**Background**

We sell bench machines from a catalogue to small workshops, laboratories and technical colleges. Many of them ask for a six-axis collaborative robot arm that loads machines and moves parts beside people, without a fence. They bolt it down themselves and have no robot technician. Our control cabinet already exists; we can add a switch to it.

**Goals**

- Carry 5 kg, with its centre up to 100 mm beyond the tool face.
- Reach 850 mm from the shoulder's axis to the tool face, and 700 mm from the base's axis with the tool pointing straight down at bench height.
- Move the tool at 2 m/s at full stretch.
- Return to a taught point within ±0.05 mm.
- Turn at least 300° each way at the base and at the tool.
- Let the user teach it by hand, with three push buttons at the tool.
- Keep contact forces within ISO/TS 15066.

**Constraints**

- 500 arms a year, at a works cost of at most 7,000 dollars each without the cabinet.
- At most 25 kg, so that two people can lift it onto a bench.
- Bench plate: eight M8 threads, evenly spaced on a 155 mm circle, with two opposite 6 mm pins on that circle, midway between threads.
- Tool face to ISO 9409-1-50-4-M6. Tools plug into a four-pin M8 socket with 24 V.
- Supply of 48 V DC, with an average draw of 230 W. The cabinet's cable ends in a seven-pin M17 plug: 48 V, return, a CAN pair, two torque-off lines and earth.
- IP54, for coolant mist and wiping down.
- No cable outside the arm that could snag.
- The arm must hold its position when power fails. A trapped person must then be freed without opening the arm.

## Design

## What full stretch asks of each joint

**1. Link lengths.** The shoulder-to-elbow link is 400 mm, elbow to wrist pitch is 412 mm, and the tool face lies 150 mm beyond. Straight out that is 962 mm. With the tool down at bench height, the wrist is 62 mm below the 212 mm high shoulder, so it reaches √(812² − 62²) = 810 mm. At the required 850 and 700 mm the elbow is still bent, and the arm can still manoeuvre.

**2. Holding torque.** The payload's centre may be 1.062 m from J2: 5 × 9.81 × 1.062 = 52 N m. About 11 kg of arm, centred some 0.46 m out, adds 50 N m. The same sum gives J3 about 48 N m and J5 13.5 N m. J4 also sees 13.5 N m when the wrist is bent sideways.

| Joint | To hold, N m | Rated | Peak | Brake × 100 |
|---|---|---|---|---|
| J1 | 0 on a level bench | 133 | 333 | 300 |
| J2 | about 102 | 133 | 333 | 300 |
| J3 | about 48 | 59 | 157 | 150 |
| J4, J5 | 13.5 | 16 | 46 | 30 |
| J6 | near 0, load on its axis | 16 | 46 | 30 |

Rated torque is motor torque × 100 × 0.7, or 0.75 in the wrist. For J2 that is 1.9 × 100 × 0.7 = 133 N m. Stopping J2 from full speed in 0.3 s, with an estimated 12 kg m², takes 2.62 / 0.3 × 12 = 105 N m more, which the peak covers.

## One hollow joint, in three drive sizes

**3. Strain wave gears.** A planetary gear is cheaper, but one arcminute of play at J1 moves the tool 0.28 mm, and gravity doesn't take up play there. Strain wave gears have practically none, and leave the middle open for wires.

**4. Ratio 100:1.** J1 and J2 turn at 150°/s with the motor at 2,500 rpm, so the stretched tool moves at 2.62 × 0.962 = 2.5 m/s. At the same motor speed, 160:1 would give 1.6 m/s.

**5. Three drives for six joints.** Size 32 serves J1 and J2, size 25 J3, size 17 the rest. Size 25 at J2 would be rated 59 N m; even at 850 mm the payload alone takes 47, and the arm's weight takes it past the limit. Six tailored drives would save little mass and cost more parts. J4 turns lightly but bends under about 35 N m, so it has the size 17 drive behind a larger crossed roller bearing, 30 × 55 × 10 instead of 25 × 41 × 8.

**6. Screws grip by friction.** Splines or keys would bring play back. J2's hub has eight M6 at 11 kN on a 48 mm circle: 8 × 11 × 0.4 × 24 = 845 N m. The friction of 0.4 comes from nickel-diamond coated shims. Of the hubs, the wrist's comes closest: six M3 hold 63 N m against a 46 N m peak, and bare metal at 0.15 would hold 24.

**7. Brakes and encoders.** Spring-applied brakes sit on the fast shaft, where 3 N m is enough for J2. Each joint has one encoder ring on the motor shaft and one on a tube that turns with the output. Their difference shows the gear's wind-up, and with the motor current it gives an estimate of contact force. Torque sensors would measure better, but six of them strain the cost target.

## Getting power through six turning joints

**8. Drives inside the joints.** With the drives in the cabinet, each joint needs three phase, two brake and six encoder wires, so 66 would pass J1. A board in each joint needs only 48 V, return, CAN and the two torque-off lines: eight wires through a 17 mm bore. At 230 W the draw is 4.8 A, so the power wires are doubled AWG22 as far as J3 and single beyond.

**9. Loose wires, no slip rings.** The required turns are finite, so slip rings would add cost and wear for nothing. Fine-stranded wires lie loose in a steel tube at each joint and take the twist between a grommet and a clip.

**10. Stop and rescue.** One torque-off line is the gate drivers' only supply, the other enables their pulses, and each holds one of the brake's two switches. For rescue, a hold-to-run key feeds the first line as usual and the second with reversed voltage. It sits on the cabinet and on a rescue battery, which takes the cabinet cable's place if the mains has failed. One chosen brake lifts while its bridge can't drive the motor. The loaded arm should sink at about 5°/s. That presses harder on anyone beneath, so a helper must lift it: 102 / 0.962 = 106 N at the tool, plus the gear's drag, still to be worked out.

## Links that fold past each other

**11. Upper arm beside the joints.** A fork would be stiffer, but the forearm would have to fold between its cheeks, and each end would need a second bearing in line. A single arm on one side leaves J3 ±150°. The price is torsion: about 125 N beyond the elbow, 0.13 m from the beam's middle, makes 16 N m, or about 30 with the tool turned outward. A closed box takes that easily. At its thinnest, about 90 × 51 mm with 4.5 mm walls, all of J2's 333 N m would give 333,000 × 45 / 1.17 million = 13 MPa. Even tripled at a notch, that is 39 of the roughly 60 MPa that sand-cast A356-T6 bears in fatigue.

**12. Sand-cast aluminium.** Base, three housings, upper arm and forearm are A356-T6, with 3.5 to 4.5 mm walls in the hollow links. Die casting needs six costly tools and can't easily form the closed hollows; milling from solid wastes most of the block. Sand casting asks for cores with wide prints, so the service openings serve as prints. Steel washers spread the hub screws' force on the castings.

## Keeping mist out and fingers in mind

**13. Base.** The M8 bolts sit in pockets in the flared foot. The supply socket looks 35° upward, so that a hand reaches the plug's nut. The neck overhangs the rim by 0.5 mm; water that still enters collects in a gutter and leaves by two 5 mm drains.

**14. Caps and covers.** Six PC-ABS mouldings, 2.5 mm thick, close as many openings on foam squeezed from 1.2 to 0.8 mm.

**15. Tool end.** A side block holds the buttons and the M8 socket. One silicone mat forms all three keys and seals their pocket. A lip seal runs on J6's nose. With J5 folded right back, to 180°, the block would pass the forearm by only about 2.5 mm, which can pinch a finger. J5 therefore turns ±135°. There, at J6's worst angle, the block is still 23 mm beside the forearm and 20 mm above or below it: √(23² + 20²) = 30 mm, where I want at least 25. The second processor on J5's board has to brake in time to keep it within that range; the stopping angle from 225°/s must be worked out before release. The price is a wrist that folds less far.

## Making

- Castings: sand cast, heat-treated, milled, painted.
- Hubs, gear cases, shafts and tubes: turned, then drilled or milled; running seats on shafts and tubes ground.
- Tool flange and button plate: milled.
- Washers, coated shims, brackets and base plate: laser-cut.
- Caps and covers: injection moulded.
- Bought: gear sets, frameless motors, brakes, bearings, seals, encoder rings and heads, sockets, screws.

## Assembly and service

1. Build the gear half with output bearing, hub, tube and flexspline.
2. Build the motor half, join both, then add brake, encoders and board.
3. Slide J1 into the shoulder on two unevenly spaced dowels, and bolt on the base.
4. Add J2, upper arm, elbow with J3 and J4, forearm, then the wrist with J5, J6 and the tool flange already on it, passing finished harnesses through.
5. Fit the tool board, keypad and button plate, then the base plate, caps, covers and the forearm's hatch plug.

The board lifts off, then the bracket and brake magnet come off over the encoder rings, all without opening the gear. At J2, J3 and J5 it is enough to take the cap off; J1, J4 and J6 are first slid out of their housings.

## Check against the brief

- **Payload:** met on calculated torque, closest at J4 and J5 (13.5 of 16 N m). Motor heat and bearing moment ratings are to be tested.
- **Reach:** met, 962 and 810 mm.
- **Speed:** met by calculation, 2.5 m/s, but only with nobody near.
- **Repeatability:** to be tested.
- **Contact force:** missed at 2 m/s. Half of the 11 kg arm plus the payload, 10.5 kg, meets a 40 kg chest as 10.5 × 40 / 50.5 = 8.3 kg; at 25 N/mm that gives 2 × √(8.3 × 25,000) = 910 N, and ISO/TS 15066 allows 280. The cabinet needs a safety scanner that slows the tool to 0.25 m/s when someone comes near, at extra cost; whether the existing one can take more than a switch is to be checked. A hand caught against the bench, at 75 N/mm, then gets 0.25 × √(10.5 × 75,000) = 220 N, where 280 is allowed at first and 140 after half a second; both are still to be tested.
- **Turning range:** met by the joints, ±360° at base and tool; the wires' life at that twist is to be tested.
- **Hand teaching:** three buttons fitted; the feel is to be tested.
- **Mass:** met on an estimate of 21 kg, with 25 allowed.
- **Bench, tool and cabinet interfaces:** met, with eight M8 and two 6 mm pin holes on 155 mm, four M6 on 50 mm, and seven-pin M17 and four-pin M8 sockets.
- **48 V:** met, motors and brakes are rated for it. **230 W average and IP54:** to be tested. So is coolant on the PC-ABS and silicone parts; if they crack or swell, their material must change.
- **No outside cables:** met between the supply socket and the tool socket; the tool's own lead is outside.
- **Holding without power:** met by calculation, at least 2.2 times the load. **Rescue:** to be tested; whether the cabinet can take an axis selector and reversed supply besides the key is your answer to give.
- **Cost:** not costed; quotes must be set against the 7,000 dollars before release. Shared drives, sand castings, plain wires and the lack of torque sensors serve it.

Weak spots still open:

- Wire life at ±360° of twist is unproven; if it falls short, the wire or the range must change.
- Software alone guards the ranges; there are no hard stops. It must be proven safety-rated, or stops added.
- The screw joints depend on the coating's friction; their grip at the lowest preload is to be worked out, the wrist's first.

The scanner isn't in the model below yet. I'm holding back the arm's release for it.

design.py (build123d, millimetres) builds the pieces and their assembly, and ends with product, the parts list, where each made piece names the folder of its shop programs. Its other words: bodies: what moves as one, the first standing still; joins: how the copies of a body hold; joints: a tree, each at 0 in the pose drawn; couples: gears, screws, belts and cables; order: each copy with the way it comes from, and how far; show: about six seconds of the product at work; stands: false if it is held, hung or bolted down; mounted: what a wall, door or bench holds; yearly: how many are made in a year; spec: the ratings, loads, sizes and flows of such a product; drives: what moves each axis; tools: tool points with their payload; harnesses: wires and cables with their ends, holds and runs, cut to length. Part 1 of 3:

FILE: design.py
"""Six-axis collaborative arm: 5 kg payload, 48 V, hollow strain wave joints in three sizes."""
import math
from collections import namedtuple
from functools import cache
from types import SimpleNamespace as Sizes

from build123d import *


# ---------------------------------------------------------------- axes and pose
SHOULDER_HEIGHT = 212
UPPER_ARM = 400  # J2 to J3
FOREARM = 412  # J3 to J5
TOOL_LENGTH = 150  # J5 to the tool face
LEAN, DROOP, ROLL, PITCH, SPIN = 6.3, 24.4, 5, 75, 22  # upper arm off upright, forearm below level, J4, J5, J6
J1_HUB, J2_HUB, J3_HUB, J4_HUB, J5_HUB, J6_HUB = 20, 97, 85, 156, 92, 134  # each output face along its axis

# ---------------------------------------------------------------- screws and fits
PITCH_OF = {2: 0.4, 2.5: 0.45, 3: 0.5, 4: 0.7, 5: 0.8, 6: 1, 8: 0.5, 16: 1.5}  # M8 and M16 are the sockets' fine threads
TAP_LEAD = 1.7  # pitches of thread beyond a screw's end
CLEAR = {2: 2.4, 2.5: 2.7, 3: 3.4, 4: 4.5, 5: 5.5, 6: 6.6, 8: 9}
HEAD = {2: 3.8, 2.5: 4.5, 3: 5.5, 4: 7, 5: 8.5, 6: 10}
KEY = {2: 1.5, 2.5: 2, 3: 2.5, 4: 3, 5: 4, 6: 5}
SUNK_HEAD = 2.24  # ISO 10642 head, in thread diameters
PLAY = 0.04  # off the shaft at pilots and bonded seats
SLIDE = 0.1  # off a joint module, where it enters its housing
GRIP = 0.02  # press fits
DOWEL, DOWEL_PLAY = 6, 0.03  # length, half of it pressed in; a joint is turned against its dowels while its screws are tightened, and so keeps its zero
LEAD_IN = 0.4
GASKET, GASKET_SHEET = 0.8, 1.2  # closed-cell foam, squeezed and as cut; it is drawn as cut
OUTER_NIP, INNER_NIP = 0.2, 0.02  # the output bearing's rings stand proud of their seats, so that the screws clamp them
SHIM = 0.2  # as drawn; a bearing's shim is chosen by the bearing's measured width
SPOT_FACE = 1.5  # into the cored webs, under the hub washers
# Screws take threadlocker, which also seals the through threads; those of the caps and covers have a dry nylon patch instead, as the liquid cracks PC-ABS
# Flanges, hub pilots, clamp rings, the spigots under the encoder hubs and the heads of J6's hub screws take flange sealant
# Hub and flexspline screws are class 12.9, tightened to 550 MPa. Friction shims, roller shims and race discs grip with 0.4, so every face in their clamp does.
# Flexspline to hub holds 707 N m at J1 and J2, 375 at J3 and 104 at J4 to J6; hub to link 848, 400, 127 at J4, and 63 at J5 and J6.
SHELL = 2.5  # wall of the mouldings
COVER_LAND = 1.5  # a nearly upright band at each cover's rim, where its gate is cut off


# ---------------------------------------------------------------- joint modules
def joint(**sizes):
    """A joint module. Its stations lie along z, inward from the output face."""
    j = Sizes(**sizes)
    j.ring0, j.roller0 = 1, 6
    j.roller1 = j.roller0 + j.roller[2]
    j.tube0, j.cup0 = j.roller1 - 10, j.roller1 + j.disc
    j.spline0 = j.cup0 + j.cup
    j.shaft0, j.spline1 = j.spline0 - 3.4, j.spline0 + j.spline
    j.seal0, j.case0 = j.spline1 + SPLINE_STEP + 0.1, j.spline1 + 4
    j.spring0 = j.seal0 + j.shaft_seal[2] + LEDGE
    j.front0 = j.spring0 + j.spring.fitted
    j.front1 = j.front0 + j.ball[2]
    j.rotor0, j.stack0 = j.front1 + 0.7, j.front1 + 1.2
    j.stack1 = j.stack0 + j.stack
    j.rotor1, j.back, j.floor = j.stack1 + 0.5, j.stack1 + 2, j.stack1 + j.winding + 0.8
    j.rear0 = j.back + LEDGE + SHIM
    j.rear1 = j.rear0 + j.ball[2]
    j.case1 = j.rear1 + BRAKE_SPIGOT
    j.brake_length = BRAKE_COIL + BRAKE_STAGE * j.discs
    j.brake1 = j.case1 + j.brake_length
    j.spigot0, j.steady0, j.motor_ring = j.brake1 - BRAKE_COIL - 0.6, j.brake1 - 1.5, j.brake1 + 0.3
    j.shaft1, j.steady1, j.output_ring = j.steady0 - j.tube_seal[2] - 0.3, j.steady0 + j.steady[2], j.motor_ring + RING_WIDTH + RING_GAP
    j.deck = j.brake1 + BRACKET
    j.board0 = j.deck + STANDOFF
    j.mouth = j.gear + 0.5  # the housing's bore
    j.tail = j.ball[0] - 1  # both ends of the motor shaft
    return j


BRAKE_COIL, BRAKE_STAGE, BRAKE_SPIGOT = 8, 5, 1.5  # a stage is a disc and its plate
BRAKE_PLATE, BRAKE_DISC, BRAKE_WEAR = 1.5, 2.3, 1  # the shaft's flats run on past the fixed plate's face, for wear and tolerances
SLEEVE_ENTRY = 4  # of the brake's sleeves, through its armature into its magnet
BRACKET, STANDOFF, BOARD = 3, 7, 1.6
RING_WIDTH, RING_GAP = 3, 2.2  # encoder rings
RING_FLOAT = 0.3  # between the output ring's collar and the tube bearing, which slides on the tube as the joint warms
SET_SCREW, SET_SCREW_ANGLES, SET_FLAT = (2, 2.5), (90, 180), 0.2  # they hold encoder hub and output ring; depth of the flats that they bear on
READER, READER_HEAD = (7, 21, 2.5), 6  # its foot, and the width of its head
READER_GAP, READER_SCREWS, READER_PEGS, PEG = 0.4, 11, 18, 2
BOARD_POSTS = (65, 125, 235, 295)
MOTOR_LEADS, BRAKE_LEADS = 330, 355  # where the leads leave, round the axis
MOTOR_PLUG, BRAKE_PLUG, ENCODER_PLUG = 270, 45, 95  # their sockets hang under the board, beside the brake; the largest motor's stands on it
SPLINE_STEP, HUB_PILOT, LEDGE = 1.5, 2.5, 0.8
BUSH_NECK, BUSH_COLLAR, BUSH_INTERFERENCE = 10, 2.5, 0.06
WASHER = 2  # hub washers
SPRING_SINK = 0.15  # each crest of a wave spring is drawn so far into its seat
# circlip: groove diameter and width, thickness, width of the back, lug, plier hole (DIN 471); steady: the bearing at the cable tube's end
# notch: width of the way out for the phase leads; tab: radius of the motor's socket, and width and depth of the board's tab round it
ARM_TAIL = dict(family="arm", ball=(25, 37, 7), ball_name="6805", ball_split=28.8, steady=(20, 27, 4), steady_name="6704", tube=(20, 17), shaft_bore=20.8, flats=22.8, spigot=22.6,
                shaft_seal=(25, 32, 4), tube_seal=(20, 26, 3), spring=Sizes(outside=36.6, bore=30.6, strip=0.5, waves=4, free=3.3, fitted=2, newtons=80),
                brake=60, brake_circle=53, small=3, encoder=(29, 32), board=76, board_flat=31, post_circle=68, grommet=(3.5, 17, 20), circlip=(22.9, 1.3, 1.2, 3, 4.4, 2))
WRIST_TAIL = dict(family="wrist", ball=(15, 24, 5), ball_name="6802", ball_split=17.9, steady=(10, 15, 4), steady_name="6700", tube=(10, 8.4), shaft_bore=11, flats=13.3, spigot=13,
                  shaft_seal=(15, 21, 3), tube_seal=(10, 14, 3), spring=Sizes(outside=23.6, bore=19.6, strip=0.3, waves=3, free=2.8, fitted=1.5, newtons=35),
                  brake=42, brake_circle=36, small=2.5, encoder=(17, 20), board=58, board_flat=22, post_circle=51, grommet=(3, 9, 11), circlip=(13.4, 1.1, 1, 2.1, 3.5, 1.7))
BIG = joint(name="32", drive="shoulder", nose=110, size=32, ratio=100, gear=110, teeth=81.3, spline=14, spline_pilot=88, spline_bolts=(100, 5, 30), cup=23.8, boss=(52, 26, 6.8), cup_bolts=(40, 6, 20), cup_washer=2, disc=2.5,
            roller=(60, 90, 13), shoulder=(83, 3), seal=(70, 78, 5), clamp_bolts=(99, 4, 12), flange=(126, 9, 15), flange_bolts=(118, 4, 14), band=(130, 9),
            pilot=34, hub_bolts=(48, 6, 20), hub_count=8, dowel=4, web=9, washer=60, stator=85, air=62, rotor_bore=48, stack=18, winding=5.5, rim=2.5, groove=17.5,
            case=(91, 4), discs=2, notch=8.4, tab=(41, 22, 11), **ARM_TAIL)
MID = joint(name="25", drive="arm", nose=85, size=25, ratio=100, gear=85, teeth=63.5, spline=10, spline_pilot=67, spline_bolts=(75, 4, 25), cup=21.8, boss=(40, 20, 5.3), cup_bolts=(30, 5, 18), cup_washer=2, disc=3.5,
            roller=(40, 65, 10), shoulder=(56, 2.5), seal=(50, 58, 4), clamp_bolts=(75, 3, 10), flange=(104, 10, 15), flange_bolts=(95, 4, 12), band=(108, 2),
            pilot=21, hub_bolts=(32, 5, 20), hub_count=8, dowel=3, web=8, washer=43, stator=60, air=43, rotor_bore=33, stack=18, winding=5, rim=2.5, groove=8.5,
            case=(66, 4), discs=1, notch=6.4, tab=(36, 14, 8), **ARM_TAIL)
SMALL = joint(name="17", drive="wrist", nose=60, size=17, ratio=100, gear=60, teeth=43.2, spline=6.5, spline_pilot=47, spline_bolts=(54, 3, 20), cup=21.4, boss=(27.2, 11, 3.6), cup_bolts=(18, 4, 16), cup_washer=3, disc=3.5,
              roller=(25, 41, 8), shoulder=(36, 2.5), seal=(30, 37, 4), clamp_bolts=(50, 3, 10), flange=(70.6, 30, 34), flange_bolts=(66, 2.5, 10), band=(73.6, 27),
              pilot=13, hub_bolts=(19, 3, 14), hub_count=6, dowel=2, web=7, washer=38.5, stator=43, air=28, rotor_bore=19, stack=14, winding=3.5, rim=2, groove=6.5,
              case=(47.6, 4), discs=1, notch=6.4, tab=None, **WRIST_TAIL)
# J4 has the wrist's drive behind a larger output bearing, which carries the whole forearm
ROLLER = joint(**{**vars(SMALL), **dict(name="17 heavy", nose=71, roller=(30, 55, 10), shoulder=(46, 2.5), seal=(40, 47, 4), clamp_bolts=(62.5, 3, 10), flange=(88, 30, 34),
                                        flange_bolts=(79, 4, 12), hub_bolts=(22, 4, 16), washer=30.5)})

# ---------------------------------------------------------------- base
BASE_R, BASE_EDGE, BASE_RIM, BASE_TOP, BASE_TOP_R = 85.5, 1, 19, 61, 65
BASE_TURN = -10.5
FOOT_CIRCLE, FOOT_BOLTS, POCKET_FLOOR, POCKET_WIDTH = 155, 8, 12, 16  # for M8 cap screws on ISO 7092 washers
WELL_R, PLATE_R, PLATE, PLATE_CIRCLE = 56, 67, 2.5, 122  # cable well and its plate
PLATE_SEAT = PLATE + 0.25  # the plate is sunk into the mounting face, so that the base stands on its foot
WELL_SEAL, WELL_REBATE = (113, 1.5), (58.1, 1.15)  # O-ring under the plate; radius and depth of its seat
INLET_ANGLE, INLET_HEIGHT, INLET_FACE, INLET_RISE = 67.5, 27, 79.5, 35  # the supply socket looks up from the flank at the back
GUTTER, DRAIN, DRAIN_FALL = (8, 1), 5, 10  # width and depth of the gutter round J1's hub; two drains fall from it to the back
DRIP_R = BASE_TOP_R + 0.5  # the neck overhangs the base's rim, so that what runs down it drips outside

# ---------------------------------------------------------------- housings: the drum lies along x, its output at +x, the neck along -z
# drum: (x, radius) at the cap's end, the crown and the mouth; neck: rows of z, from x, to x, half width, fullness
# seam: x of the cap's seam on the axis, and its slope; spigot: diameter and length of the hidden end of the neck; posts: angle and length; boss: length of their bosses
SHOULDER = Sizes(joint=BIG, neck_joint=BIG, drum=((-84, 56.5), (12, 69.5), (J2_HUB - BIG.flange[2], 65)), blend=10, wall=4.5,
                 neck=[(BASE_TOP + 1 - SHOULDER_HEIGHT, -DRIP_R, DRIP_R, DRIP_R, 2), (-125, -62, 62, 62, 2), (-100, -61, 61, 61, 2), (-75, -62, 64, 62, 2.1), (-50, -65, 71, 63, 2.5), (-25, -68, 76, 61, 3.2), (0, -66, 72, 52, 3.2)],
                 spigot=(BIG.flange[0], BASE_TOP + 1 - J1_HUB - BIG.flange[2]), seam=(-40, 0.64), disc=44.5, screw=3, circle=55.5, posts=((0, 50), (100, 20), (260, 20)), boss=13)
ELBOW = Sizes(joint=MID, neck_joint=ROLLER, drum=((-66, 43), (18, 57), (J3_HUB - MID.flange[2], 54)), blend=8, wall=4.5,
              neck=[(-109, -54, 54, 54, 2), (-90, -53, 53, 53, 2), (-72, -52, 54, 52.5, 2.05), (-54, -53, 57, 52.5, 2.2), (-36, -54, 62, 52.5, 2.5), (-18, -54, 65, 50, 2.8), (0, -50, 61, 42, 2.8)],
              spigot=(MID.flange[0], MID.flange[2] - MID.band[1]), seam=(-26, 0.7), disc=34, screw=3, circle=44, posts=((0, 40), (106, 10), (254, 10)), boss=13)
WRIST = Sizes(joint=SMALL, neck_joint=SMALL, drum=((-54, 29.5), (9, 38), (J5_HUB - SMALL.flange[2], 36.6)), blend=8, wall=3.5,
              neck=[(SMALL.flange[2] - J6_HUB, -36.6, 36.6, 36.6, 2), (-80, -36, 36, 36, 2), (-60, -36, 37, 35.5, 2), (-40, -38, 42, 35.5, 2.1), (-20, -41, 48, 34.5, 2.3), (0, -38, 46, 29, 2.3)],
              spigot=None, seam=(-25, 0.8), disc=21, screw=2.5, circle=27.5, posts=((97, 12), (263, 12)), boss=7)
LAND = 15  # thick wall behind each mouth
LIP, LIP_PLAY, WRIST_LIP_END = 2, 0.25, 19  # a lip on the seam locates gasket and cap; the wrist's ends short of its lug
BEAD_WALL, BEAD_LENGTH = 6, 4  # the wall under that lip
WRIST_TOP_SCREW, WRIST_TOP_SEAT, WRIST_LUG = -2, 35.8, 33.8
LUG_FACE = Plane(Pos(WRIST_TOP_SCREW, 0, WRIST_LUG) * Rot(0, -1, 0))

# ---------------------------------------------------------------- upper arm: x from J2 to J3, z along their axes
ARM_PARTING, ARM_EDGE, ARM_WALL, ARM_FLANGE = 105, 6, 4.5, 6
# barrels: place, joint, output face, own face, radius there, outer face, radius there, opening, cover radius and height
ARM_ENDS = (Sizes(x=0, joint=BIG, hub=J2_HUB, face=89, r=65.3, top=166, top_r=59, opening=86, cover=(54, 11), screw=3, screws=4),
            Sizes(x=UPPER_ARM, joint=MID, hub=J3_HUB, face=84, r=54.3, top=147, top_r=50.5, opening=68, cover=(44.5, 11), screw=3, screws=4))
# beam: x, half width at the parting, half width at the outer face, z of the inner and of the outer face
ARM_ROWS = [(0, 64.4, 57.5, 90.5, 164), (50, 61, 56, 91, 165), (100, 56, 53.5, 94, 165), (150, 52, 50, 96, 164), (200, 49, 47, 96.5, 162), (250, 47, 45, 96, 158), (300, 45.5, 43.5, 95, 152),
            (350, 45, 43, 94, 145), (400, 46, 42, 93, 140)]

# ---------------------------------------------------------------- forearm: x along J4 from J3, y along J5
FOREARM_ROOT, FOREARM_WALL = J4_HUB - ROLLER.flange[2] + 0.6, 4
# evenly spaced from the root to J5: middle in y, half width, half height, fullness
FOREARM_ROWS = [(0, 54.5, 54.5, 2), (-15, 56, 57, 2), (-43, 51, 52, 2), (-70.5, 41.5, 44, 2), (-87.5, 31.5, 39, 2.1), (-93.5, 24.5, 37, 2.3), (-93, 22, 35.5, 2.7), (-90.5, 22, 35, 3.6), (-90, 22, 34.6, 4.6)]
HATCH = (203, 54, 32)  # x, length and width of the way to J4's hub screws, inside the bend
HATCH_LIP, HATCH_SQUEEZE = (2.5, 1.2, 1.5), 0.5  # width of both lips, thickness outside and inside
TIP = Sizes(face=J5_HUB - SMALL.band[1] + 0.5, r=36.6, top=114, top_r=33.5, opening=40, cover=(29, 6.5), screw=2.5, screws=2)

# ---------------------------------------------------------------- tool end: z toward the wrist from J6's output face, x toward the buttons
TOOL_R, TOOL_TOP, TOOL_BOTTOM, TOOL_FACE = 36.6, SMALL.band[1] - 0.5, -9, J6_HUB - TOOL_LENGTH
ISO_RIM, ISO_RECESS, ISO_CIRCLE = 63, 31.5, 50  # ISO 9409-1-50-4-M6
BLOCK_FACE, BLOCK_HALF, BLOCK_TOP, BLOCK_BOTTOM = 50, 19, 22, -6
BLOCK_MIDDLE = (BLOCK_TOP + BLOCK_BOTTOM) / 2
BLOCK_POCKET = (24, 21, 16.5)
PANEL, PANEL_EDGE, PANEL_SCREWS, PANEL_SINK = 3, 1, (31.4, 22), 1.5
KEYPAD, KEYPAD_SEAT, KEYPAD_FLANGE = 1, 0.8, 2.5  # the mat as moulded; depth and width of the rebate that its flange seals in
TOOL_BOARD_DEPTH, TOOL_BOARD_LEDGE, SWITCH_HEIGHT = 2.4, 1, 2.5
BUTTON, BUTTON_PROUD, BUTTON_SKIN, BUTTONS = 8.5, 0.7, 0.9, ((0, 5.5), (-8.4, -4.5), (8.4, -4.5))
RECESS, RECESS_FROM_FACE = (19, 18, 4), 12  # round the tool socket
# A keyhole leads into the pocket: the tool harness's plug passes the wide part; the narrow one keeps the wires 1 below J6's clamp ring. Diameter, y and z
KEYHOLE = ((2.5, 0, -1.15), (8, -4.2, 1.6))
GROOVE_DEPTH, LEAD_GROOVE = 5.5, ((4, 0, 16, 0), (8, 18, 26.5, 0), (8, 20, 26, KEYHOLE[1][1]))  # width, from and to, y; under J6's hub
TOOL_SEAL = (SMALL.nose, 68, 4)  # in the flange's rim, its lip outward on J6's nose: it shuts the flange's bore and the pocket behind it

UP = (Align.CENTER, Align.CENTER, Align.MIN)
DOWN = (Align.CENTER, Align.CENTER, Align.MAX)
X, Y, Z = Vector(1, 0, 0), Vector(0, 1, 0), Vector(0, 0, 1)


# ================================================================ sketches and holes
def polar(radius, angle, z=0.0):
    return Vector(radius * math.cos(math.radians(angle)), radius * math.sin(math.radians(angle)), z)


def circle(diameter, count, z, start=0.0):
    return [polar(diameter / 2, start + k * 360 / count, z) for k in range(count)]


def frame(origin, x, z):
    return Plane(origin, x_dir=x, z_dir=z).location


def point(place, *xyz):
    return (place * Location(Vector(*xyz))).position


def way(place, *xyz):
    return point(place, *xyz) - place.position


def half_section(points):
    """The sketch of a revolved body, from (radius, z) points."""
    return Face(Wire.make_polygon([(r, 0, z) for r, z in points]))


def oval(plane, x0, x1, half, full, count=16):
    """A section from x0 to x1, and half wide to each side. full: 2 is an ellipse, 5 nearly square."""
    rays = [polar(1, 180 * n / count) for n in range(count + 1)]
    rays = [v * (abs(v.X) ** full + abs(v.Y) ** full) ** (-1 / full) for v in rays]
    sides = []
    for side in (half, -half):
        points = [plane.from_local_coords(((x0 + x1 + (x1 - x0) * v.X) / 2, side * v.Y)) for v in rays]
        lead = plane.y_dir * side * math.pi / count
        sides.append(Edge.make_spline(points, [lead, -lead], parameters=list(range(count + 1)), scale=False))
    return Wire(sides)


def steps(start, *lands):
    """One side of a turned piece, from its start along (diameter, z where it ends) lands."""
    points = []
    for d, end in lands:
        points += [(d / 2, start), (d / 2, end)]
        start = end
    return points


def turned(outside, inside):
    """The half section of a turned ring, with a lead-in on every outer corner."""
    corners, points = [Vector(*p) for p in outside + inside[::-1]], []
    for a, b, c in zip(corners[-1:] + corners, corners, corners[1:] + corners):
        size = min(LEAD_IN, math.floor(4 * min((a - b).length, (c - b).length)) / 10)
        points += [b + (a - b).normalized() * size, b + (c - b).normalized() * size] if size and (b - a).cross(c - b).Z > 0 else [b]
    return [(round(p.X, 3), round(p.Y, 3)) for p in points]


def ring(bore, outside, z0, z1):
    return half_section([(bore / 2, z0), (outside / 2, z0), (outside / 2, z1), (bore / 2, z1)])


# kind: drilled, blind (it ends in the drill's point), sunk (d is the screw's), reamed, tapped (blind) or threaded (right through)
Holes = namedtuple("Holes", "kind d depth places along")


def placed(place, patterns):
    return [h._replace(places=[point(place, p) for p in h.places], along=way(place, h.along)) for h in patterns]


def drill(patterns):
    """Cuts hole patterns into the part that is being built."""
    for h in patterns:
        r = h.d / 2
        side = [(r, 0), (r, h.depth), (0, h.depth)]
        if h.kind == "tapped":
            core, deep = r - PITCH_OF[h.d] / 2, h.depth + 2.5 * PITCH_OF[h.d]
            side[2:] = [(core, h.depth), (core, deep), (0, deep + 0.36 * core)]
        if h.kind == "blind":
            side[2:] = [(0, h.depth + 0.6 * r)]
        if h.kind == "reamed":
            side[2:] = [(r - 0.1, h.depth), (r - 0.1, h.depth + 0.6), (0, h.depth + 0.6 + 0.36 * r)]
        if h.kind == "sunk":
            side = [(SUNK_HEAD * r, 0), (CLEAR[h.d] / 2, SUNK_HEAD * r - CLEAR[h.d] / 2), (CLEAR[h.d] / 2, h.depth), (0, h.depth)]
        cutter = Solid.revolve(half_section([(0, 0), *side]), 360, Axis.Z)
        with Locations(*[Plane(p, z_dir=h.along) for p in h.places]):
            add(cutter, mode=Mode.SUBTRACT)


def lathe_piece(section, patterns=()):
    with BuildPart() as piece:
        revolve(half_section(section), Axis.Z)
        drill(patterns)
    return piece.part


def flatted_bore(j, z0, z1, play=0.0):
    """The motor shaft's end, with its two driving flats."""
    with BuildPart(mode=Mode.PRIVATE) as bore:
        with BuildSketch(Plane.XY.offset(z0)):
            Circle((j.tail + play) / 2)
            Rectangle(2 * j.tail, j.flats + PLAY + play, mode=Mode.INTERSECT)
        extrude(amount=z1 - z0)
    return bore.part


# ================================================================ joint modules: made pieces
def output_hub_section(j):
    mouth = (j.tube[1], j.tube0) if j.family == "arm" else (BUSH_NECK, j.tube0 - BUSH_COLLAR)  # the narrow wrist hubs take a bush
    end = j.roller1 - INNER_NIP
    return turned(steps(-HUB_PILOT, (j.pilot - PLAY, SHIM), (j.seal[0], j.roller0 - SHIM), (j.roller[0] + GRIP / 2, end)), steps(-HUB_PILOT, mouth, (j.boss[1], end)))


def hub_screws(j, z):
    return circle(j.hub_bolts[0], j.hub_count, z, 180 / j.hub_count)


def cup_screws(j, z):
    return circle(j.cup_bolts[0], j.hub_count, z)


def dowel_place(j, z):
    return polar(j.cup_bolts[0] / 2, 180, z)


def output_hub_holes(j):
    return [Holes("tapped", j.hub_bolts[1], j.hub_bolts[2] - j.web - WASHER + 1.2, hub_screws(j, SHIM), Z), Holes("reamed", j.dowel, DOWEL / 2 - SHIM, [dowel_place(j, SHIM)], Z),
            Holes("tapped", j.cup_bolts[1], j.cup_bolts[2] - j.cup_washer - j.boss[2] - j.disc + TAP_LEAD * PITCH_OF[j.cup_bolts[1]], cup_screws(j, j.roller1), -Z)]


def make_output_hub(j):
    """Hard anodised for the seal's lip."""
    return lathe_piece(output_hub_section(j), output_hub_holes(j))


def cable_bush_section(j):
    return turned(steps(-HUB_PILOT, (BUSH_NECK + BUSH_INTERFERENCE, j.tube0 - BUSH_COLLAR), (j.boss[1] - SLIDE, j.tube0)), steps(-HUB_PILOT, (j.tube[1], j.tube0)))


def make_cable_bush(j):
    """Keeps the wires off the metal where they turn aside. Its collar lies on the step in the hub, and is the cable tube's stop."""
    return lathe_piece(cable_bush_section(j))


def race_disc_section(j):
    return turned(steps(j.roller1, (j.seal[0], j.cup0)), steps(j.roller1, (j.boss[1] + 0.2, j.cup0)))


def race_disc_holes(j):
    return [Holes("drilled", CLEAR[j.cup_bolts[1]], j.disc, cup_screws(j, j.cup0), -Z)]


def make_race_disc(j):
    """Clamps the output bearing's inner ring. Its nickel-diamond coat grips flexspline and hub with a friction of 0.4."""
    return lathe_piece(race_disc_section(j), race_disc_holes(j))


def clamp_ring_section(j):
    seat = j.ring0 + j.seal[2]
    shoulder = [(j.seal[1] - 2, j.roller0)] if seat < j.roller0 else []  # the widest seal stops on the bearing's outer ring
    return turned(steps(j.ring0, (j.nose, j.roller0)), steps(j.ring0, (j.seal[1], seat), *shoulder))


def clamp_screws(j, z):
    return circle(j.clamp_bolts[0], 8, z)


def clamp_ring_holes(j):
    return [Holes("sunk", j.clamp_bolts[1], j.roller0 - j.ring0, clamp_screws(j, j.ring0), Z)]


def make_clamp_ring(j):
    """Clamps the output bearing's outer ring, and carries the lip seal."""
    return lathe_piece(clamp_ring_section(j), clamp_ring_holes(j))


def gear_case_section(j):
    (d, z0, z1), face = j.flange, j.roller0 + OUTER_NIP
    return turned(steps(face, (j.nose, z0), (d, z1), (j.mouth - SLIDE, z1 + 4), (j.gear - 0.4, j.spline0)),
                  steps(face, (j.roller[1], j.roller1), (j.shoulder[0], j.roller1 + j.shoulder[1]), (j.spline_pilot, j.spline0)))


def flange_screws(j, z):
    return circle(j.flange_bolts[0], 12, z, 15)


def flange_dowels(j, z):
    """Unevenly spaced, so that a module fits its housing one way only."""
    return [polar(j.flange_bolts[0] / 2, angle, z) for angle in (0, 150)]


def spline_screws(j, z):
    return circle(j.spline_bolts[0], 12, z, 15)


def gear_case_holes(j):
    thick, (face, along) = j.flange[2] - j.flange[1], (j.flange[2], -Z) if j.size == 17 else (j.flange[1], Z)
    return [Holes("tapped", j.clamp_bolts[1], j.clamp_bolts[2] - j.roller0 + j.ring0 + 1.2, clamp_screws(j, j.roller0), Z),
            Holes("tapped", j.spline_bolts[1], j.spline_bolts[2] - (j.case0 + j.case[1] - j.spline0) + 1.2, spline_screws(j, j.spline0), -Z),
            Holes("drilled", CLEAR[j.flange_bolts[1]], thick, flange_screws(j, face), along), Holes("reamed", j.dowel + DOWEL_PLAY, thick + 0.5, flange_dowels(j, face), along)]


def make_gear_case(j):
    return lathe_piece(gear_case_section(j), gear_case_holes(j))


def end_shield_section(j):
    return turned(steps(j.spline1, (j.gear - 0.4, j.case0), (j.stator, j.case0 + 1.5), (j.ball[1] + 4, j.front1)),
                  steps(j.spline1, (j.spline_pilot, j.seal0), (j.shaft_seal[1], j.spring0 - LEDGE), (j.shaft_seal[1] - 3, j.spring0), (j.ball[1], j.front1)))


def end_shield_holes(j):
    return [Holes("drilled", CLEAR[j.spline_bolts[1]], j.case0 - j.spline1, spline_screws(j, j.spline1), Z)]


def make_end_shield(j):
    """Closes the gear's grease room with the shaft seal. The front motor bearing floats in it, on a wave spring."""
    return lathe_piece(end_shield_section(j), end_shield_holes(j))


def motor_case_section(j):
    return turned(steps(j.case0, (j.gear - 0.4, j.case0 + j.case[1]), (j.case[0], j.case1)),
                  steps(j.case0, (j.stator + PLAY, j.stack1), (j.stator - 2, j.back), (j.ball[1] - 3, j.back + LEDGE), (j.ball[1], j.case1)))


def winding_groove(j):
    outside = j.stator - 2.6
    return outside - 2 * j.groove, outside


def lead_notch(j):
    """Where the notch for the phase leads begins, its width and its floor."""
    return j.stator / 2 - j.rim - 3.5, j.notch, j.floor - 0.5


def brake_screws(j, z):
    return circle(j.brake_circle, 3, z)


def motor_case_holes(j):
    return [Holes("drilled", CLEAR[j.spline_bolts[1]], j.case[1], spline_screws(j, j.case0), Z), Holes("threaded", j.small, j.case1 - j.floor, brake_screws(j, j.case1), -Z)]


def make_motor_case(j):
    """The rear bearing locates the shaft both ways: its outer ring is held between the ledge and the brake's spigot."""
    start, width, floor = lead_notch(j)
    with BuildPart() as case:
        revolve(half_section(motor_case_section(j)), Axis.Z)
        revolve(ring(*winding_groove(j), j.back - 1, j.floor), Axis.Z, mode=Mode.SUBTRACT)
        with BuildSketch(Plane.XY.offset(floor)):
            with PolarLocations(start + 10, 1, MOTOR_LEADS):
                SlotOverall(20, width)
        extrude(amount=j.case1 - floor, mode=Mode.SUBTRACT)
        drill(motor_case_holes(j))
    return case.part


def circlip_grooves(j):
    """In front of the wave generator, and behind the rear bearing."""
    d, wide, thick = j.circlip[:3]
    return [(d, end - wide, end) for end in (j.spline0, j.rear1 + thick)]


def shaft_flats(j):
    """They drive the wave generator and the brake disc."""
    return (j.shaft0, j.spline1), (j.case1 + BRAKE_PLATE - BRAKE_WEAR, j.spigot0)


def cut_set_flats(d, z0, z1):
    """The burr that a set screw raises stays below the fit."""
    with Locations(*[Rot(0, 0, angle) * Pos(d / 2 - SET_FLAT + 1, 0, z0) for angle in SET_SCREW_ANGLES]):
        Box(2, d, z1 - z0, align=UP, mode=Mode.SUBTRACT)


def set_screws(d, z):
    """Each screw's place, with its tip on the flat."""
    return [frame(polar(d / 2 - SET_FLAT + SET_SCREW[1], angle, z), Z, polar(1, angle)) for angle in SET_SCREW_ANGLES]


def set_screw_holes(bore, outside, z):
    return [Holes("threaded", SET_SCREW[0], (outside - bore) / 2 + SET_FLAT, [polar(outside / 2, angle, z)], polar(-1, angle)) for angle in SET_SCREW_ANGLES]


def spigot_flats(j):
    return j.spigot, j.spigot0 + 0.5, j.shaft1


def motor_shaft_section(j, stock=0.0):
    journal, shoulder = j.ball[0] + GRIP / 2 + stock, j.ball[0] + 2.5
    return turned(steps(j.shaft0, (j.tail + GRIP + stock, j.spline1), (journal, j.front1), (shoulder, j.rotor0), (j.rotor_bore - PLAY, j.rotor1), (j.rotor_bore + 3, j.rotor1 + 1),
                        (shoulder, j.rear0), (journal, circlip_grooves(j)[1][1]), (j.tail - PLAY, j.spigot0), (j.spigot - GRIP, j.shaft1)), steps(j.shaft0, (j.shaft_bore, j.shaft1)))


def make_motor_shaft(j):
    with BuildPart() as shaft:
        revolve(half_section(motor_shaft_section(j)), Axis.Z)
        for d, z0, z1 in circlip_grooves(j):
            revolve(ring(d, j.ball[0], z0, z1), Axis.Z, mode=Mode.SUBTRACT)
        for z0, z1 in shaft_flats(j):
            with Locations(*[(0, side * (j.flats / 2 + 2), z0) for side in (1, -1)]):
                Box(j.tail, 4, z1 - z0, align=UP, mode=Mode.SUBTRACT)
        cut_set_flats(*spigot_flats(j))
    return shaft.part


def encoder_hub_section(j):
    return turned(steps(j.spigot0, (j.encoder[0] + 1.5, j.motor_ring), (j.encoder[0] - GRIP, j.steady1)),
                  steps(j.spigot0, (j.spigot, j.shaft1), (j.tube_seal[1], j.steady0), (j.steady[1] - GRIP / 2, j.steady1)))


def encoder_hub_holes(j):
    return set_screw_holes(j.spigot, j.encoder[0] + 1.5, (j.spigot0 + j.shaft1) / 2)


def make_encoder_hub(j):
    """On the motor shaft's end: carries the motor's encoder ring, the bearing that centres the cable tube, and the seal round it. Its set screws lie open once the brake's magnet is off."""
    return lathe_piece(encoder_hub_section(j), encoder_hub_holes(j))


def tube_end(j):
    return j.output_ring + RING_WIDTH


def tube_shoulder(j):
    """Just under the cup washer."""
    return j.cup0 + j.boss[2] - 0.2


def tube_flats(j):
    return j.tube[0], j.steady1 + 0.5, tube_end(j)


def cable_tube_section(j, stock=0.0):
    boss = [(j.boss[1] - GRIP + 3 * stock, tube_shoulder(j))] if j.boss[1] + stock > j.tube[0] else []
    return turned(steps(j.tube0, *boss, (j.tube[0] - GRIP + stock, tube_end(j))), steps(j.tube0, (j.tube[1], tube_end(j))))


def make_cable_tube(j):
    """Turns with the output, centres the flexspline, shields the wires and carries the output encoder's ring."""
    with BuildPart() as tube:
        revolve(half_section(cable_tube_section(j)), Axis.Z)
        cut_set_flats(*tube_flats(j))
    return tube.part


def washer_outline(outside, bore, *patterns):
    with BuildSketch(mode=Mode.PRIVATE) as outline:
        Circle(outside / 2)
        Circle(bore / 2, mode=Mode.SUBTRACT)
        for d, places in patterns:
            with Locations(*places):
                Circle(d / 2, mode=Mode.SUBTRACT)
    return outline.sketch


def cup_washer_outline(j):
    return washer_outline(j.boss[0], j.tube[0] + 0.4, (j.cup_bolts[1] + 0.5, cup_screws(j, 0)))


def make_cup_washer(j):
    """Spreads the screws' force over the flexspline's boss."""
    with BuildPart() as washer:
        extrude(cup_washer_outline(j), j.cup_washer)
    return washer.part


def hub_washer_outline(j):
    clip = [(CLEAR[3], [polar(*TIP_MOUNT[:2])])] if j is SMALL else []
    return washer_outline(j.washer, j.pilot + 0.2, (CLEAR[j.hub_bolts[1]], hub_screws(j, 0)), *clip)


def make_hub_washer(j):
    """Spreads the hub screws' force over the casting, which then bears under 100 MPa."""
    with BuildPart() as washer:
        extrude(hub_washer_outline(j), WASHER)
    return washer.part


def friction_shim_outline(j):
    return washer_outline(j.seal[0] - 1, j.pilot + 0.2, (CLEAR[j.hub_bolts[1]], hub_screws(j, 0)), (j.dowel + 0.4, [dowel_place(j, 0)]))


def make_friction_shim(j):
    """Between hub and link; its nickel-diamond coat bites into both."""
    with BuildPart() as shim:
        extrude(friction_shim_outline(j), SHIM)
    return shim.part


def roller_shim_outline(j):
    return washer_outline(j.seal[0] - SLIDE, j.roller[0] + 2 * SLIDE)


def make_roller_shim(j):
    """Between the hub's shoulder and the bearing's inner ring, which takes most of the flexspline screws' force; coated like the friction shim."""
    with BuildPart() as shim:
        extrude(roller_shim_outline(j), SHIM)
    return shim.part


def seam_ring_section(j):
    return turned(steps(j.band[1], (j.band[0], j.flange[2])), steps(j.band[1], (j.flange[0] + SLIDE, j.flange[2])))


def make_seam_ring(j):
    return lathe_piece(seam_ring_section(j))


def board_posts(j, z):
    return [polar(j.post_circle / 2, a, z) for a in BOARD_POSTS]


def reader_middle(j):
    return -(j.encoder[1] + READER[0]) / 2 - READER_GAP


def reader_screws(j, z, apart=READER_SCREWS):
    return [Vector(reader_middle(j), side * apart / 2, z) for side in (1, -1)]


def brake_pegs(j, z):
    return circle(j.brake_circle, 2, z, 90)


def board_bracket_outline(j):
    with BuildSketch(mode=Mode.PRIVATE) as outline:
        Circle(j.brake / 2 + 1)
        for angle in BOARD_POSTS:
            with PolarLocations(j.post_circle / 2 - 4, 1, angle):
                SlotCenterToCenter(8, j.board - j.post_circle)
        Circle(j.encoder[1] / 2 + 1, mode=Mode.SUBTRACT)
        Rectangle(READER[0] / 2 + 0.3 - reader_middle(j), READER_HEAD + 0.6, align=(Align.MAX, Align.CENTER), mode=Mode.SUBTRACT)
    return outline.sketch


def board_bracket_holes(j):
    return [Holes("drilled", CLEAR[j.small], BRACKET, brake_screws(j, BRACKET), -Z), Holes("threaded", j.small, BRACKET, board_posts(j, BRACKET), -Z),
            Holes("threaded", 2, BRACKET, reader_screws(j, BRACKET), -Z), Holes("reamed", PEG, BRACKET, brake_pegs(j, BRACKET) + reader_screws(j, BRACKET, READER_PEGS), -Z)]


def make_board_bracket(j):
    """Pegged to the brake's back: carries the encoder's read heads and the drive board's posts."""
    with BuildPart() as bracket:
        extrude(board_bracket_outline(j), BRACKET)
        drill(board_bracket_holes(j))
    return bracket.part


def plug_radius(j):
    """Of the sockets under the board."""
    return j.board / 2 - 3.4


def motor_plug_radius(j):
    return j.tab[0] if j.tab else plug_radius(j)


def make_drive_board(j):
    with BuildPart() as board:
        with BuildSketch() as outline:
            Circle(j.board / 2)
            with Locations((-j.board_flat, 0)):  # the housing's other joint passes this edge
                Rectangle(j.board, j.board, align=(Align.MAX, Align.CENTER), mode=Mode.SUBTRACT)
            if j.tab:
                radius, width, depth = j.tab
                with PolarLocations(radius - depth / 2, 1, MOTOR_PLUG):
                    Rectangle(2 * depth, width)
                fillet(outline.vertices().sort_by_distance(polar(radius, MOTOR_PLUG))[:4], 1)
            Circle(j.grommet[1] / 2, mode=Mode.SUBTRACT)
            with Locations(*board_posts(j, 0)):
                Circle(j.small / 2 + 0.1, mode=Mode.SUBTRACT)
        extrude(amount=BOARD)
    return board.part


# ================================================================ joint modules: bought units
def make_circular_spline(j):
    # the fine teeth of the gear set are drawn smooth
    pilot = j.spline_pilot - GRIP
    section = turned(steps(j.spline0 - SPLINE_STEP, (pilot, j.spline0), (j.gear, j.spline1), (pilot, j.spline1 + SPLINE_STEP)), steps(j.spline0 - SPLINE_STEP, (j.teeth + 0.2, j.spline1 + SPLINE_STEP)))
    return lathe_piece(section, [Holes("drilled", j.spline_bolts[1] + 0.5, j.spline, spline_screws(j, j.spline0), Z)])


def make_flexspline(j):
    r, wall, (boss, bore, thick), z = j.teeth / 2 - 0.2, 0.6, j.boss, j.cup0
    section = [(bore / 2, z), (boss / 2, z), (boss / 2, z + 0.5), (r - 2, z + 0.5), (r, z + 2.5), (r, j.spline1), (r - wall, j.spline1), (r - wall, z + 2.8),
               (r - 2.3, z + 0.5 + wall), (boss / 2, z + 0.5 + wall), (boss / 2, z + thick), (bore / 2, z + thick)]
    return lathe_piece(section, [Holes("drilled", j.cup_bolts[1] + 0.5, thick, cup_screws(j, z), Z)])


def make_wave_generator(j):
    race, ball = 0.82 * j.teeth, 0.07 * j.teeth
    with BuildPart() as cam:
        with Locations((0, 0, j.spline0)):
            Cylinder(j.teeth / 2 - 1, j.spline, align=UP)
        for z in (j.spline0, j.spline1 - 2):  # the gap between the flexible bearing's races
            revolve(ring(race - ball, race + ball, z, z + 2), Axis.Z, mode=Mode.SUBTRACT)
        add(flatted_bore(j, j.spline0, j.spline1), mode=Mode.SUBTRACT)
    return cam.part


def make_roller_ring(j, outer):
    """A ring of the crossed roller bearing; the rollers are a ridge on the inner one."""
    bore, outside, wide = j.roller
    track, edge = ((bore + outside) / 4 + 0.2, outside / 2) if outer else ((bore + outside) / 4 - 0.2, bore / 2)
    lead = math.copysign(0.5, track - edge)
    return lathe_piece([(track, 0), (edge + lead, 0), (edge, 0.5), (edge, wide - 0.5), (edge + lead, wide), (track, wide), (track, 0.75 * wide), (track + wide / 4, wide / 2), (track, wide / 4)])


def make_ball_ring(sizes, outer, split=None):
    """A ring of a sealed ball bearing; the seals belong to the outer one, and lie below its faces."""
    bore, outside, wide = sizes
    split = split or bore + (outside - bore) / 3
    if not outer:
        return lathe_piece(turned(steps(0, (split, wide)), steps(0, (bore, wide))))
    land = (split + outside) / 2
    return lathe_piece(turned(steps(0, (outside, wide)), steps(0, (land, 0.2), (split + 0.6, wide - 0.2), (land, wide))))


def make_shim(bore, outside):
    with BuildPart() as shim:
        revolve(ring(bore + SLIDE, outside - SLIDE, 0, SHIM), Axis.Z)
    return shim.part


def make_circlip(j):
    groove, _, thick, back, lug, hole = j.circlip
    r = groove / 2
    with BuildPart() as clip:
        with BuildSketch():
            with Locations((0, 0.2 * back)):
                Circle(r + 0.8 * back)
            Rectangle(3 * lug, r + lug, align=(Align.CENTER, Align.MAX))
            Circle(r + lug - 0.05, mode=Mode.INTERSECT)
            Circle(r, mode=Mode.SUBTRACT)
            Rectangle(lug, r + lug, align=(Align.CENTER, Align.MAX), mode=Mode.SUBTRACT)
            with Locations(*[(side * lug, -math.sqrt((r + lug / 2) ** 2 - lug ** 2)) for side in (1, -1)]):
                Circle(hole / 2, mode=Mode.SUBTRACT)
        extrude(amount=thick)
    return clip.part


def make_wave_washer(j):
    s, count = j.spring, 8 * j.spring.waves
    rise = (s.fitted + 2 * SPRING_SINK - s.strip) / 2
    heights = [rise * (1 - math.cos(2 * math.pi * s.waves * k / count)) for k in range(count)]
    rims = [Edge.make_spline([polar(d / 2, 360 * k / count, z) for k, z in enumerate(heights)], periodic=True, parameters=list(range(count + 1))) for d in (s.bore, s.outside)]
    with BuildPart() as washer:
        add(Solid.extrude(Face.make_surface_from_curves(*rims), Z * s.strip))
    return washer.part


def make_lip_seal(shaft, bore, wide):
    # the lip is drawn as it lies stretched on its shaft
    r0, r1 = shaft / 2, bore / 2
    wall = (r1 - r0) / 4
    return lathe_piece([(r0 + 0.6 * wall, 0), (r1, 0), (r1, wide), (r1 - wall, wide), (r1 - wall, 1), (r0 + 1.5 * wall, 1), (r0 + wall, wide - 0.6), (r0, wide - 0.6), (r0, wide - 1.4)])


def make_stator(j):
    with BuildPart() as stator:
        revolve(ring(j.air + 2.6, j.stator - 2 * j.rim, j.stack0 - j.winding, j.stack1 + j.winding), Axis.Z)
        with Locations((0, 0, j.stack0 + j.stack / 2)):
            with PolarLocations(j.air / 2 + 5, 18):  # between the coils
                Box(14, 0.8, 3 * j.stack, mode=Mode.SUBTRACT)
        revolve(ring(j.air, j.stator, j.stack0, j.stack1), Axis.Z)
    return stator.part


def make_rotor(j):
    with BuildPart() as rotor:
        revolve(ring(j.rotor_bore, j.air - 1, j.rotor0, j.rotor1), Axis.Z)
        with Locations((0, 0, j.rotor0)):
            with PolarLocations(j.air / 2, 16):  # between the magnets
                Box(4, 0.6, j.rotor1 - j.rotor0, align=UP, mode=Mode.SUBTRACT)
    return rotor.part


def armature(j):
    return BRAKE_STAGE * j.discs - 1


def make_brake_plate(j):
    """The brake's friction plates, on three sleeves. A spigot centres it."""
    with BuildPart() as plate:
        revolve(ring(j.ball[1] - 3, j.ball[1] - PLAY, -BRAKE_SPIGOT, 0), Axis.Z)
        revolve(ring(j.ball[1] - 3, j.brake, 0, BRAKE_PLATE), Axis.Z)
        for k in range(1, j.discs):
            revolve(ring(j.encoder[1] + 1, j.brake, BRAKE_STAGE * k - 1, BRAKE_STAGE * k + BRAKE_PLATE), Axis.Z)
        with Locations(*brake_screws(j, 0)):
            Cylinder(j.small / 2 + 1 - PLAY / 2, armature(j) + SLEEVE_ENTRY, align=UP)
        drill([Holes("drilled", CLEAR[j.small], j.brake_length, brake_screws(j, 0), Z)])
    return plate.part


def make_brake(j):
    """Armature, springs and magnet. It seats on the plate's sleeves and comes off over the encoder rings; two pegs centre the bracket."""
    bore, face = j.encoder[1] + 1, armature(j)
    with BuildPart() as brake:
        revolve(ring(bore, j.brake, face, face + 1.8), Axis.Z)
        with Locations(*circle(j.brake_circle, 3, face, 60)):
            Cylinder(j.small / 2, SLEEVE_ENTRY, align=UP)
        revolve(ring(bore, j.brake, face + 2, j.brake_length), Axis.Z)
        with Locations(*brake_pegs(j, j.brake_length)):
            Cylinder((PEG - PLAY) / 2, BRACKET - 0.5, align=UP)
        drill([Holes("drilled", j.small + 2, SLEEVE_ENTRY, brake_screws(j, face), Z), Holes("drilled", CLEAR[j.small], j.brake_length, brake_screws(j, 0), Z)])
    return brake.part


def make_brake_disc(j):
    with BuildPart() as disc:
        with Locations((0, 0, BRAKE_PLATE + 0.1)):
            Cylinder(j.tail / 2 + 2, BRAKE_STAGE * (j.discs - 1) + BRAKE_DISC, align=UP)
            with Locations(*[(0, 0, BRAKE_STAGE * k) for k in range(j.discs)]):
                Cylinder((j.brake_circle - j.small) / 2 - 1.6, BRAKE_DISC, align=UP)
        add(flatted_bore(j, 0, j.brake_length, PLAY), mode=Mode.SUBTRACT)
    return disc.part


def make_motor_ring(j):
    return lathe_piece(turned(steps(0, (j.encoder[1], RING_WIDTH)), steps(0, (j.encoder[0], RING_WIDTH))))


def collar_screws(j):
    """A key reaches them between the two rings."""
    return j.output_ring - RING_GAP / 2


def output_ring_holes(j):
    return set_screw_holes(j.tube[0], j.tube[0] + 2 * SET_SCREW[1], collar_screws(j) - j.steady1)


def make_output_ring(j):
    """Its collar is set off the tube bearing with a feeler, so that this bearing takes no thrust."""
    start, end = j.output_ring - j.steady1, tube_end(j) - j.steady1
    return lathe_piece(turned(steps(RING_FLOAT, (j.tube[0] + 2 * SET_SCREW[1], start), (j.encoder[1], end)), steps(RING_FLOAT, (j.tube[0], end))), output_ring_holes(j))


def make_encoder_reader():
    """A head for each ring, in one body that reaches down into the bracket's notch."""
    with BuildPart() as reader:
        Box(*READER, align=UP)
        with Locations((0, 0, tube_end(BIG) - BIG.deck)):
            Box(READER[0], READER_HEAD, 2 * RING_WIDTH + RING_GAP, align=DOWN)
        with GridLocations(0, READER_PEGS, 1, 2):
            Cylinder((PEG - PLAY) / 2, BRACKET - 1, align=DOWN)
        with GridLocations(0, READER_SCREWS, 1, 2):
            Hole(CLEAR[2] / 2)
    return reader.part


def make_grommet(j):
    # its slit, by which it goes round the finished harness, is drawn shut
    bore, hole, lip = j.grommet
    return lathe_piece(turned(steps(-1.2, (lip, 0), (hole, BOARD), (lip, BOARD + 1.2)), steps(-1.2, (bore, BOARD + 1.2))))

# ================================================================ standard parts
def make_screw(d, length, sunk=False):
    """ISO 4762 socket cap screw, or ISO 10642 countersunk."""
    r, top = d / 2, 0 if sunk else d
    head = [(r, r - SUNK_HEAD * r), (SUNK_HEAD * r, 0)] if sunk else [(r, 0), (HEAD[d] / 2, 0), (HEAD[d] / 2, 0.9 * d), (HEAD[d] / 2 - 0.08 * d, d)]
    with BuildPart() as screw:
        revolve(half_section([(0, -length), (0.76 * r, -length), (r, 0.12 * d - length), *head, (0, top)]), Axis.Z)
        with BuildSketch(Plane.XY.offset(top)):
            RegularPolygon((KEY[d] - 0.5 * sunk) / 2, 6, major_radius=False)
        extrude(amount=-(0.44 if sunk else 0.55) * d, mode=Mode.SUBTRACT)
    return screw.part


def make_set_screw(d, length):
    """ISO 4026, with a flat point."""
    with BuildPart() as screw:
        revolve(half_section([(0, -length), (0.38 * d, -length), (d / 2, 0.12 * d - length), (d / 2, 0), (0, 0)]), Axis.Z)
        with BuildSketch():
            RegularPolygon(0.45 * d / 2, 6, major_radius=False)
        extrude(amount=-0.4 * d, mode=Mode.SUBTRACT)
    return screw.part


def make_dowel(d):
    return lathe_piece([(0, 0), (0.4 * d, 0), (d / 2, 0.3), (d / 2, DOWEL - 0.3), (0.4 * d, DOWEL), (0, DOWEL)])


def make_o_ring(bore, cord):
    with BuildPart() as seal:
        Torus((bore + cord) / 2, cord / 2)
    return seal.part


def standoff_thread(length):
    return min(length - 1.5, 7)


def make_standoff(d, length):
    with BuildPart() as post:
        with BuildSketch():
            RegularPolygon((d + 2.5) / 2, 6, major_radius=False, rotation=30)
        extrude(amount=length)
        Cylinder(d / 2, 6, align=DOWN)
        with Locations((0, 0, length)):
            Cylinder(d / 2, standoff_thread(length), align=DOWN, mode=Mode.SUBTRACT)
    return post.part


CLIP_EYE, CLIP_TAB, CLIP_BORE, TOOL_CLIP_BORE = Vector(8, 0, 2.75), 1.5, 3.5, 2.2


def make_cable_clip(bore):
    with BuildPart() as clip:
        with BuildSketch(Plane.XZ):
            with Locations((-3.5, 0)):
                Rectangle(CLIP_EYE.X + 3.5, CLIP_TAB, align=Align.MIN)
            with Locations((CLIP_EYE.X, CLIP_EYE.Z)):
                Circle(CLIP_EYE.Z)
                Circle(bore / 2, mode=Mode.SUBTRACT)
        extrude(amount=3, both=True)
        Hole(CLEAR[3] / 2)
    return clip.part


def make_socket(thread, collar, nose, length, pins):
    """A sealed circular panel socket, screwed in from the front."""
    with BuildPart() as socket:
        Cylinder(thread / 2, length, align=DOWN)
        with BuildSketch():
            RegularPolygon(collar / 2, 6, major_radius=False)
        extrude(amount=thread / 4)
        Cylinder(thread / 2 + 0.5, nose, align=UP)
        chamfer(socket.edges().group_by(Axis.Z)[-1], LEAD_IN)
        revolve(ring(0.7 * thread, 0.9 * thread, 0.5, nose), Axis.Z, mode=Mode.SUBTRACT)
        drill([Holes("drilled", thread / 8, nose, circle(0.44 * thread, pins, nose, 45), -Z)])
    return socket.part


# ================================================================ faces at which the links take the joints
def seat_section(d, z, depth):
    """A bore with a lead-in, from a face along z or against it."""
    return [(0, z), (d / 2 + LEAD_IN, z), (d / 2, z + math.copysign(LEAD_IN, depth)), (d / 2, z + depth), (0, z + depth)]


def mouth_section(j, depth):
    return seat_section(j.mouth, j.flange[2], depth)


def mouth_holes(j):
    return [Holes("tapped", j.flange_bolts[1], j.flange_bolts[2] - j.flange[2] + j.flange[1] + 1.2, flange_screws(j, j.flange[2]), Z),
            Holes("reamed", j.dowel, DOWEL / 2, flange_dowels(j, j.flange[2]), Z)]


def socket_lands(j, depth):
    """The bores in the link that a joint drives: pilot, room for the nose, and, where it reaches so far, for the flange."""
    heads = j.flange[1] - j.flange_bolts[1] - 1
    return [(j.pilot, 0), (j.nose + 1.5, heads), (j.flange[0] + 1.2, depth)] if depth > heads else [(j.pilot, 0), (j.nose + 1.5, depth)]


def socket_section(j, depth, floor=None):
    side = steps(-j.web - 1 if floor is None else floor, *socket_lands(j, depth))
    r = side[-1][0]
    return [(0, side[0][1]), side[0], (j.pilot / 2, -LEAD_IN), (j.pilot / 2 + LEAD_IN, 0), *side[2:-1], (r, depth - LEAD_IN), (r + LEAD_IN, depth), (0, depth)]


def socket_holes(j):
    return [Holes("drilled", CLEAR[j.hub_bolts[1]], j.web + SPOT_FACE, hub_screws(j, 0), -Z), Holes("reamed", j.dowel + DOWEL_PLAY, DOWEL / 2 + 0.4, [dowel_place(j, 0)], -Z)]


def mount_hole(j, radius, angle, turn):
    return Holes("threaded", 3, j.web + SPOT_FACE, [polar(radius, angle)], -Z)


def washer_seat(j):
    return Holes("drilled", j.washer + 0.5, SPOT_FACE + 1, [-Z * (j.web + SPOT_FACE + 1)], Z)


# ================================================================ base
BASE_JOINT = Location((0, 0, J1_HUB))
BASE_MOUNT, EARTH, EARTH_LUG = (39, 155, 0), (44, 20), 0.8
SUPPLY_SOCKET, TOOL_SOCKET = (16, 19, 14, 9, 7), (8, 10, 4, 5, 4)  # thread, key, nose, thread length, pins
INLET_WAY = polar(math.cos(math.radians(INLET_RISE)), INLET_ANGLE, math.sin(math.radians(INLET_RISE)))
INLET = frame(polar(INLET_FACE, INLET_ANGLE, INLET_HEIGHT), polar(1, INLET_ANGLE + 90), INLET_WAY)
INLET_SPOT, INLET_THREAD, INLET_PASSAGE = 28, (10, 12.5), (9, 35)  # room for a socket spanner and the plug's nut; tapped and drilled depth; way to the well
BASE_FLANK = [(BASE_R, BASE_RIM), (75, 39), (BASE_TOP_R, BASE_TOP)]


def plate_screws(z):
    return circle(PLATE_CIRCLE, 4, z, INLET_ANGLE + 45)


def base_holes():
    return [*placed(BASE_JOINT, [*socket_holes(BIG), mount_hole(BIG, *BASE_MOUNT), Holes("threaded", 4, BIG.web, [polar(*EARTH)], -Z)]),
            Holes("drilled", CLEAR[8], POCKET_FLOOR, circle(FOOT_CIRCLE, FOOT_BOLTS, 0), Z), Holes("reamed", 6, 8, circle(FOOT_CIRCLE, 2, 0, 22.5), Z),
            Holes("tapped", 3, 7, plate_screws(PLATE_SEAT), Z)]


def gutter():
    """Its inner and outer diameter: it lies along the wall, below J1's seal and shim."""
    outside = socket_lands(BIG, BASE_TOP - J1_HUB)[1][0]
    return outside - 2 * GUTTER[0], outside


def drains():
    """One to each side of the supply socket, drilled from the rim up into the gutter."""
    fall, length = math.radians(DRAIN_FALL), 34
    return [Holes("blind", DRAIN, length, [polar((gutter()[1] - DRAIN) / 2, angle, J1_HUB) + out * length], -out)
            for angle in (INLET_ANGLE - 45, INLET_ANGLE + 45) for out in [polar(math.cos(fall), angle, -math.sin(fall))]]


def make_base():
    with BuildPart() as base:
        with BuildSketch(Plane.XZ):
            with BuildLine():
                Polyline(BASE_FLANK[2], (0, BASE_TOP), (0, J1_HUB - BIG.web), (WELL_R, J1_HUB - BIG.web), (WELL_R, PLATE_SEAT), (PLATE_R + 0.3, PLATE_SEAT), (PLATE_R + 0.3, 0),
                         (BASE_R - BASE_EDGE, 0), (BASE_R, BASE_EDGE), BASE_FLANK[0])
                ThreePointArc(*BASE_FLANK)
            make_face()
        revolve(axis=Axis.Z)
        revolve(BASE_JOINT * half_section(socket_section(BIG, BASE_TOP - J1_HUB)), Axis.Z, mode=Mode.SUBTRACT)
        revolve(ring(*gutter(), J1_HUB - GUTTER[1], J1_HUB), Axis.Z, mode=Mode.SUBTRACT)
        Cylinder(WELL_REBATE[0], PLATE_SEAT + WELL_REBATE[1], align=UP, mode=Mode.SUBTRACT)
        with BuildSketch(Plane.XY.offset(POCKET_FLOOR)):
            with PolarLocations(FOOT_CIRCLE / 2 + 10, FOOT_BOLTS):
                SlotCenterToCenter(20, POCKET_WIDTH)
        extrude(amount=BASE_TOP, mode=Mode.SUBTRACT)
        with Locations(INLET):
            Cylinder(INLET_SPOT / 2, 10, align=UP, mode=Mode.SUBTRACT)
            for d, depth in ((16, INLET_THREAD[0]), (16 - PITCH_OF[16], INLET_THREAD[1]), INLET_PASSAGE):
                Cylinder(d / 2, depth, align=DOWN, mode=Mode.SUBTRACT)
        drill(base_holes() + drains())
    return base.part


def base_plate_holes():
    return [Holes("sunk", 3, PLATE, plate_screws(0), Z)]


def make_base_plate():
    with BuildPart() as plate:
        Cylinder(PLATE_R, PLATE, align=UP)
        drill(base_plate_holes())
    return plate.part


# ================================================================ shoulder, elbow and wrist housings, and their caps
def drum_radius(h, x):
    (x1, r1), (x0, r0) = h.drum[2 if x > h.drum[1][0] else 0], h.drum[1]
    return r0 - (r0 - r1) * ((x - x0) / (x1 - x0)) ** 2


def drum_body(h, wall):
    (end, _), (crown, _), (mouth, _) = h.drum
    barrel = [(x, drum_radius(h, x) - wall) for x in (end - 12, (2 * end + crown) / 3, (end + 2 * crown) / 3, crown, (crown + mouth) / 2, mouth)]
    with BuildPart(mode=Mode.PRIVATE) as drum:
        with BuildSketch(Plane.XZ):
            with BuildLine():
                Spline(*barrel)
                Polyline(barrel[-1], (mouth, 0), (end - 12, 0), barrel[0])
            make_face()
        revolve(axis=Axis.X)
    return drum.part


@cache
def housing_body(key, wall=0.0):
    """The housing as a solid, or with a wall the room in it: a barrel and a waisted neck, blended where they meet."""
    h = HOUSINGS[key]
    with BuildPart(mode=Mode.PRIVATE) as body:
        add(drum_body(h, wall))
        add(Solid.make_loft([oval(Plane.XY.offset(z), x0 + wall, x1 - wall, half - wall, full) for z, x0, x1, half, full in h.neck]))
        fillet([e for e in body.edges() if e.bounding_box().size.Y > 1 and e.bounding_box().size.Z > 1e-3 and e.geom_type != GeomType.CIRCLE], h.blend + wall)
    return body.part


HOUSINGS = {"shoulder": SHOULDER, "elbow": ELBOW, "wrist": WRIST}
NECK_JOINT = {"shoulder": frame((0, 0, J1_HUB - SHOULDER_HEIGHT), -X, Z), "elbow": frame((0, 0, -J4_HUB), Y, Z), "wrist": frame((0, 0, -J6_HUB), -X, Z)}


def drum_joint(h):
    return frame((h.drum[2][0] + h.joint.flange[2], 0, 0), Z, -X)


def seam_plane(h, offset=0.0):
    """The slanted face between housing and cap; it looks toward the cap."""
    return Plane((h.seam[0], 0, 0), x_dir=Y, z_dir=(-1, 0, h.seam[1])).offset(offset)


def cap_posts(h):
    """Each cap screw's post: its place on its boss, with x pointing outward, and its length."""
    posts = []
    for angle, length in h.posts:
        out = Z.rotate(Axis.X, angle)
        posts.append((frame(out * h.circle + X * round(h.seam[0] + h.seam[1] * out.Z * h.circle + 1), out, -X), length))
    return posts


def cap_bosses(h):
    with BuildPart(mode=Mode.PRIVATE) as bosses:
        for place, _ in cap_posts(h):
            with BuildSketch(Plane(place).offset(-h.boss)):
                with Locations((12, 0)):
                    SlotCenterToCenter(24, h.screw + 5)
            extrude(amount=h.boss + 1)
    return bosses.part


def housing_room(key):
    """The hollow, as the core forms it."""
    h = HOUSINGS[key]
    with BuildPart(mode=Mode.PRIVATE) as room:
        add(housing_body(key, h.wall))
        split(bisect_by=Plane.YZ.offset(h.drum[2][0] - LAND), keep=Keep.BOTTOM)
        split(bisect_by=Plane(NECK_JOINT[key]).offset(h.neck_joint.flange[2] + neck_depth(h)))
        lands = room.faces().filter_by(GeomType.PLANE)
        fillet(lands.sort_by(Axis.Z)[0].edges() + ([] if h is ELBOW else lands.sort_by(Axis.X)[-1].edges()), 2.2)
        add(drum_body(h, 1).split(seam_plane(h, -BEAD_LENGTH)) - drum_body(h, BEAD_WALL), mode=Mode.SUBTRACT)
    return room.part
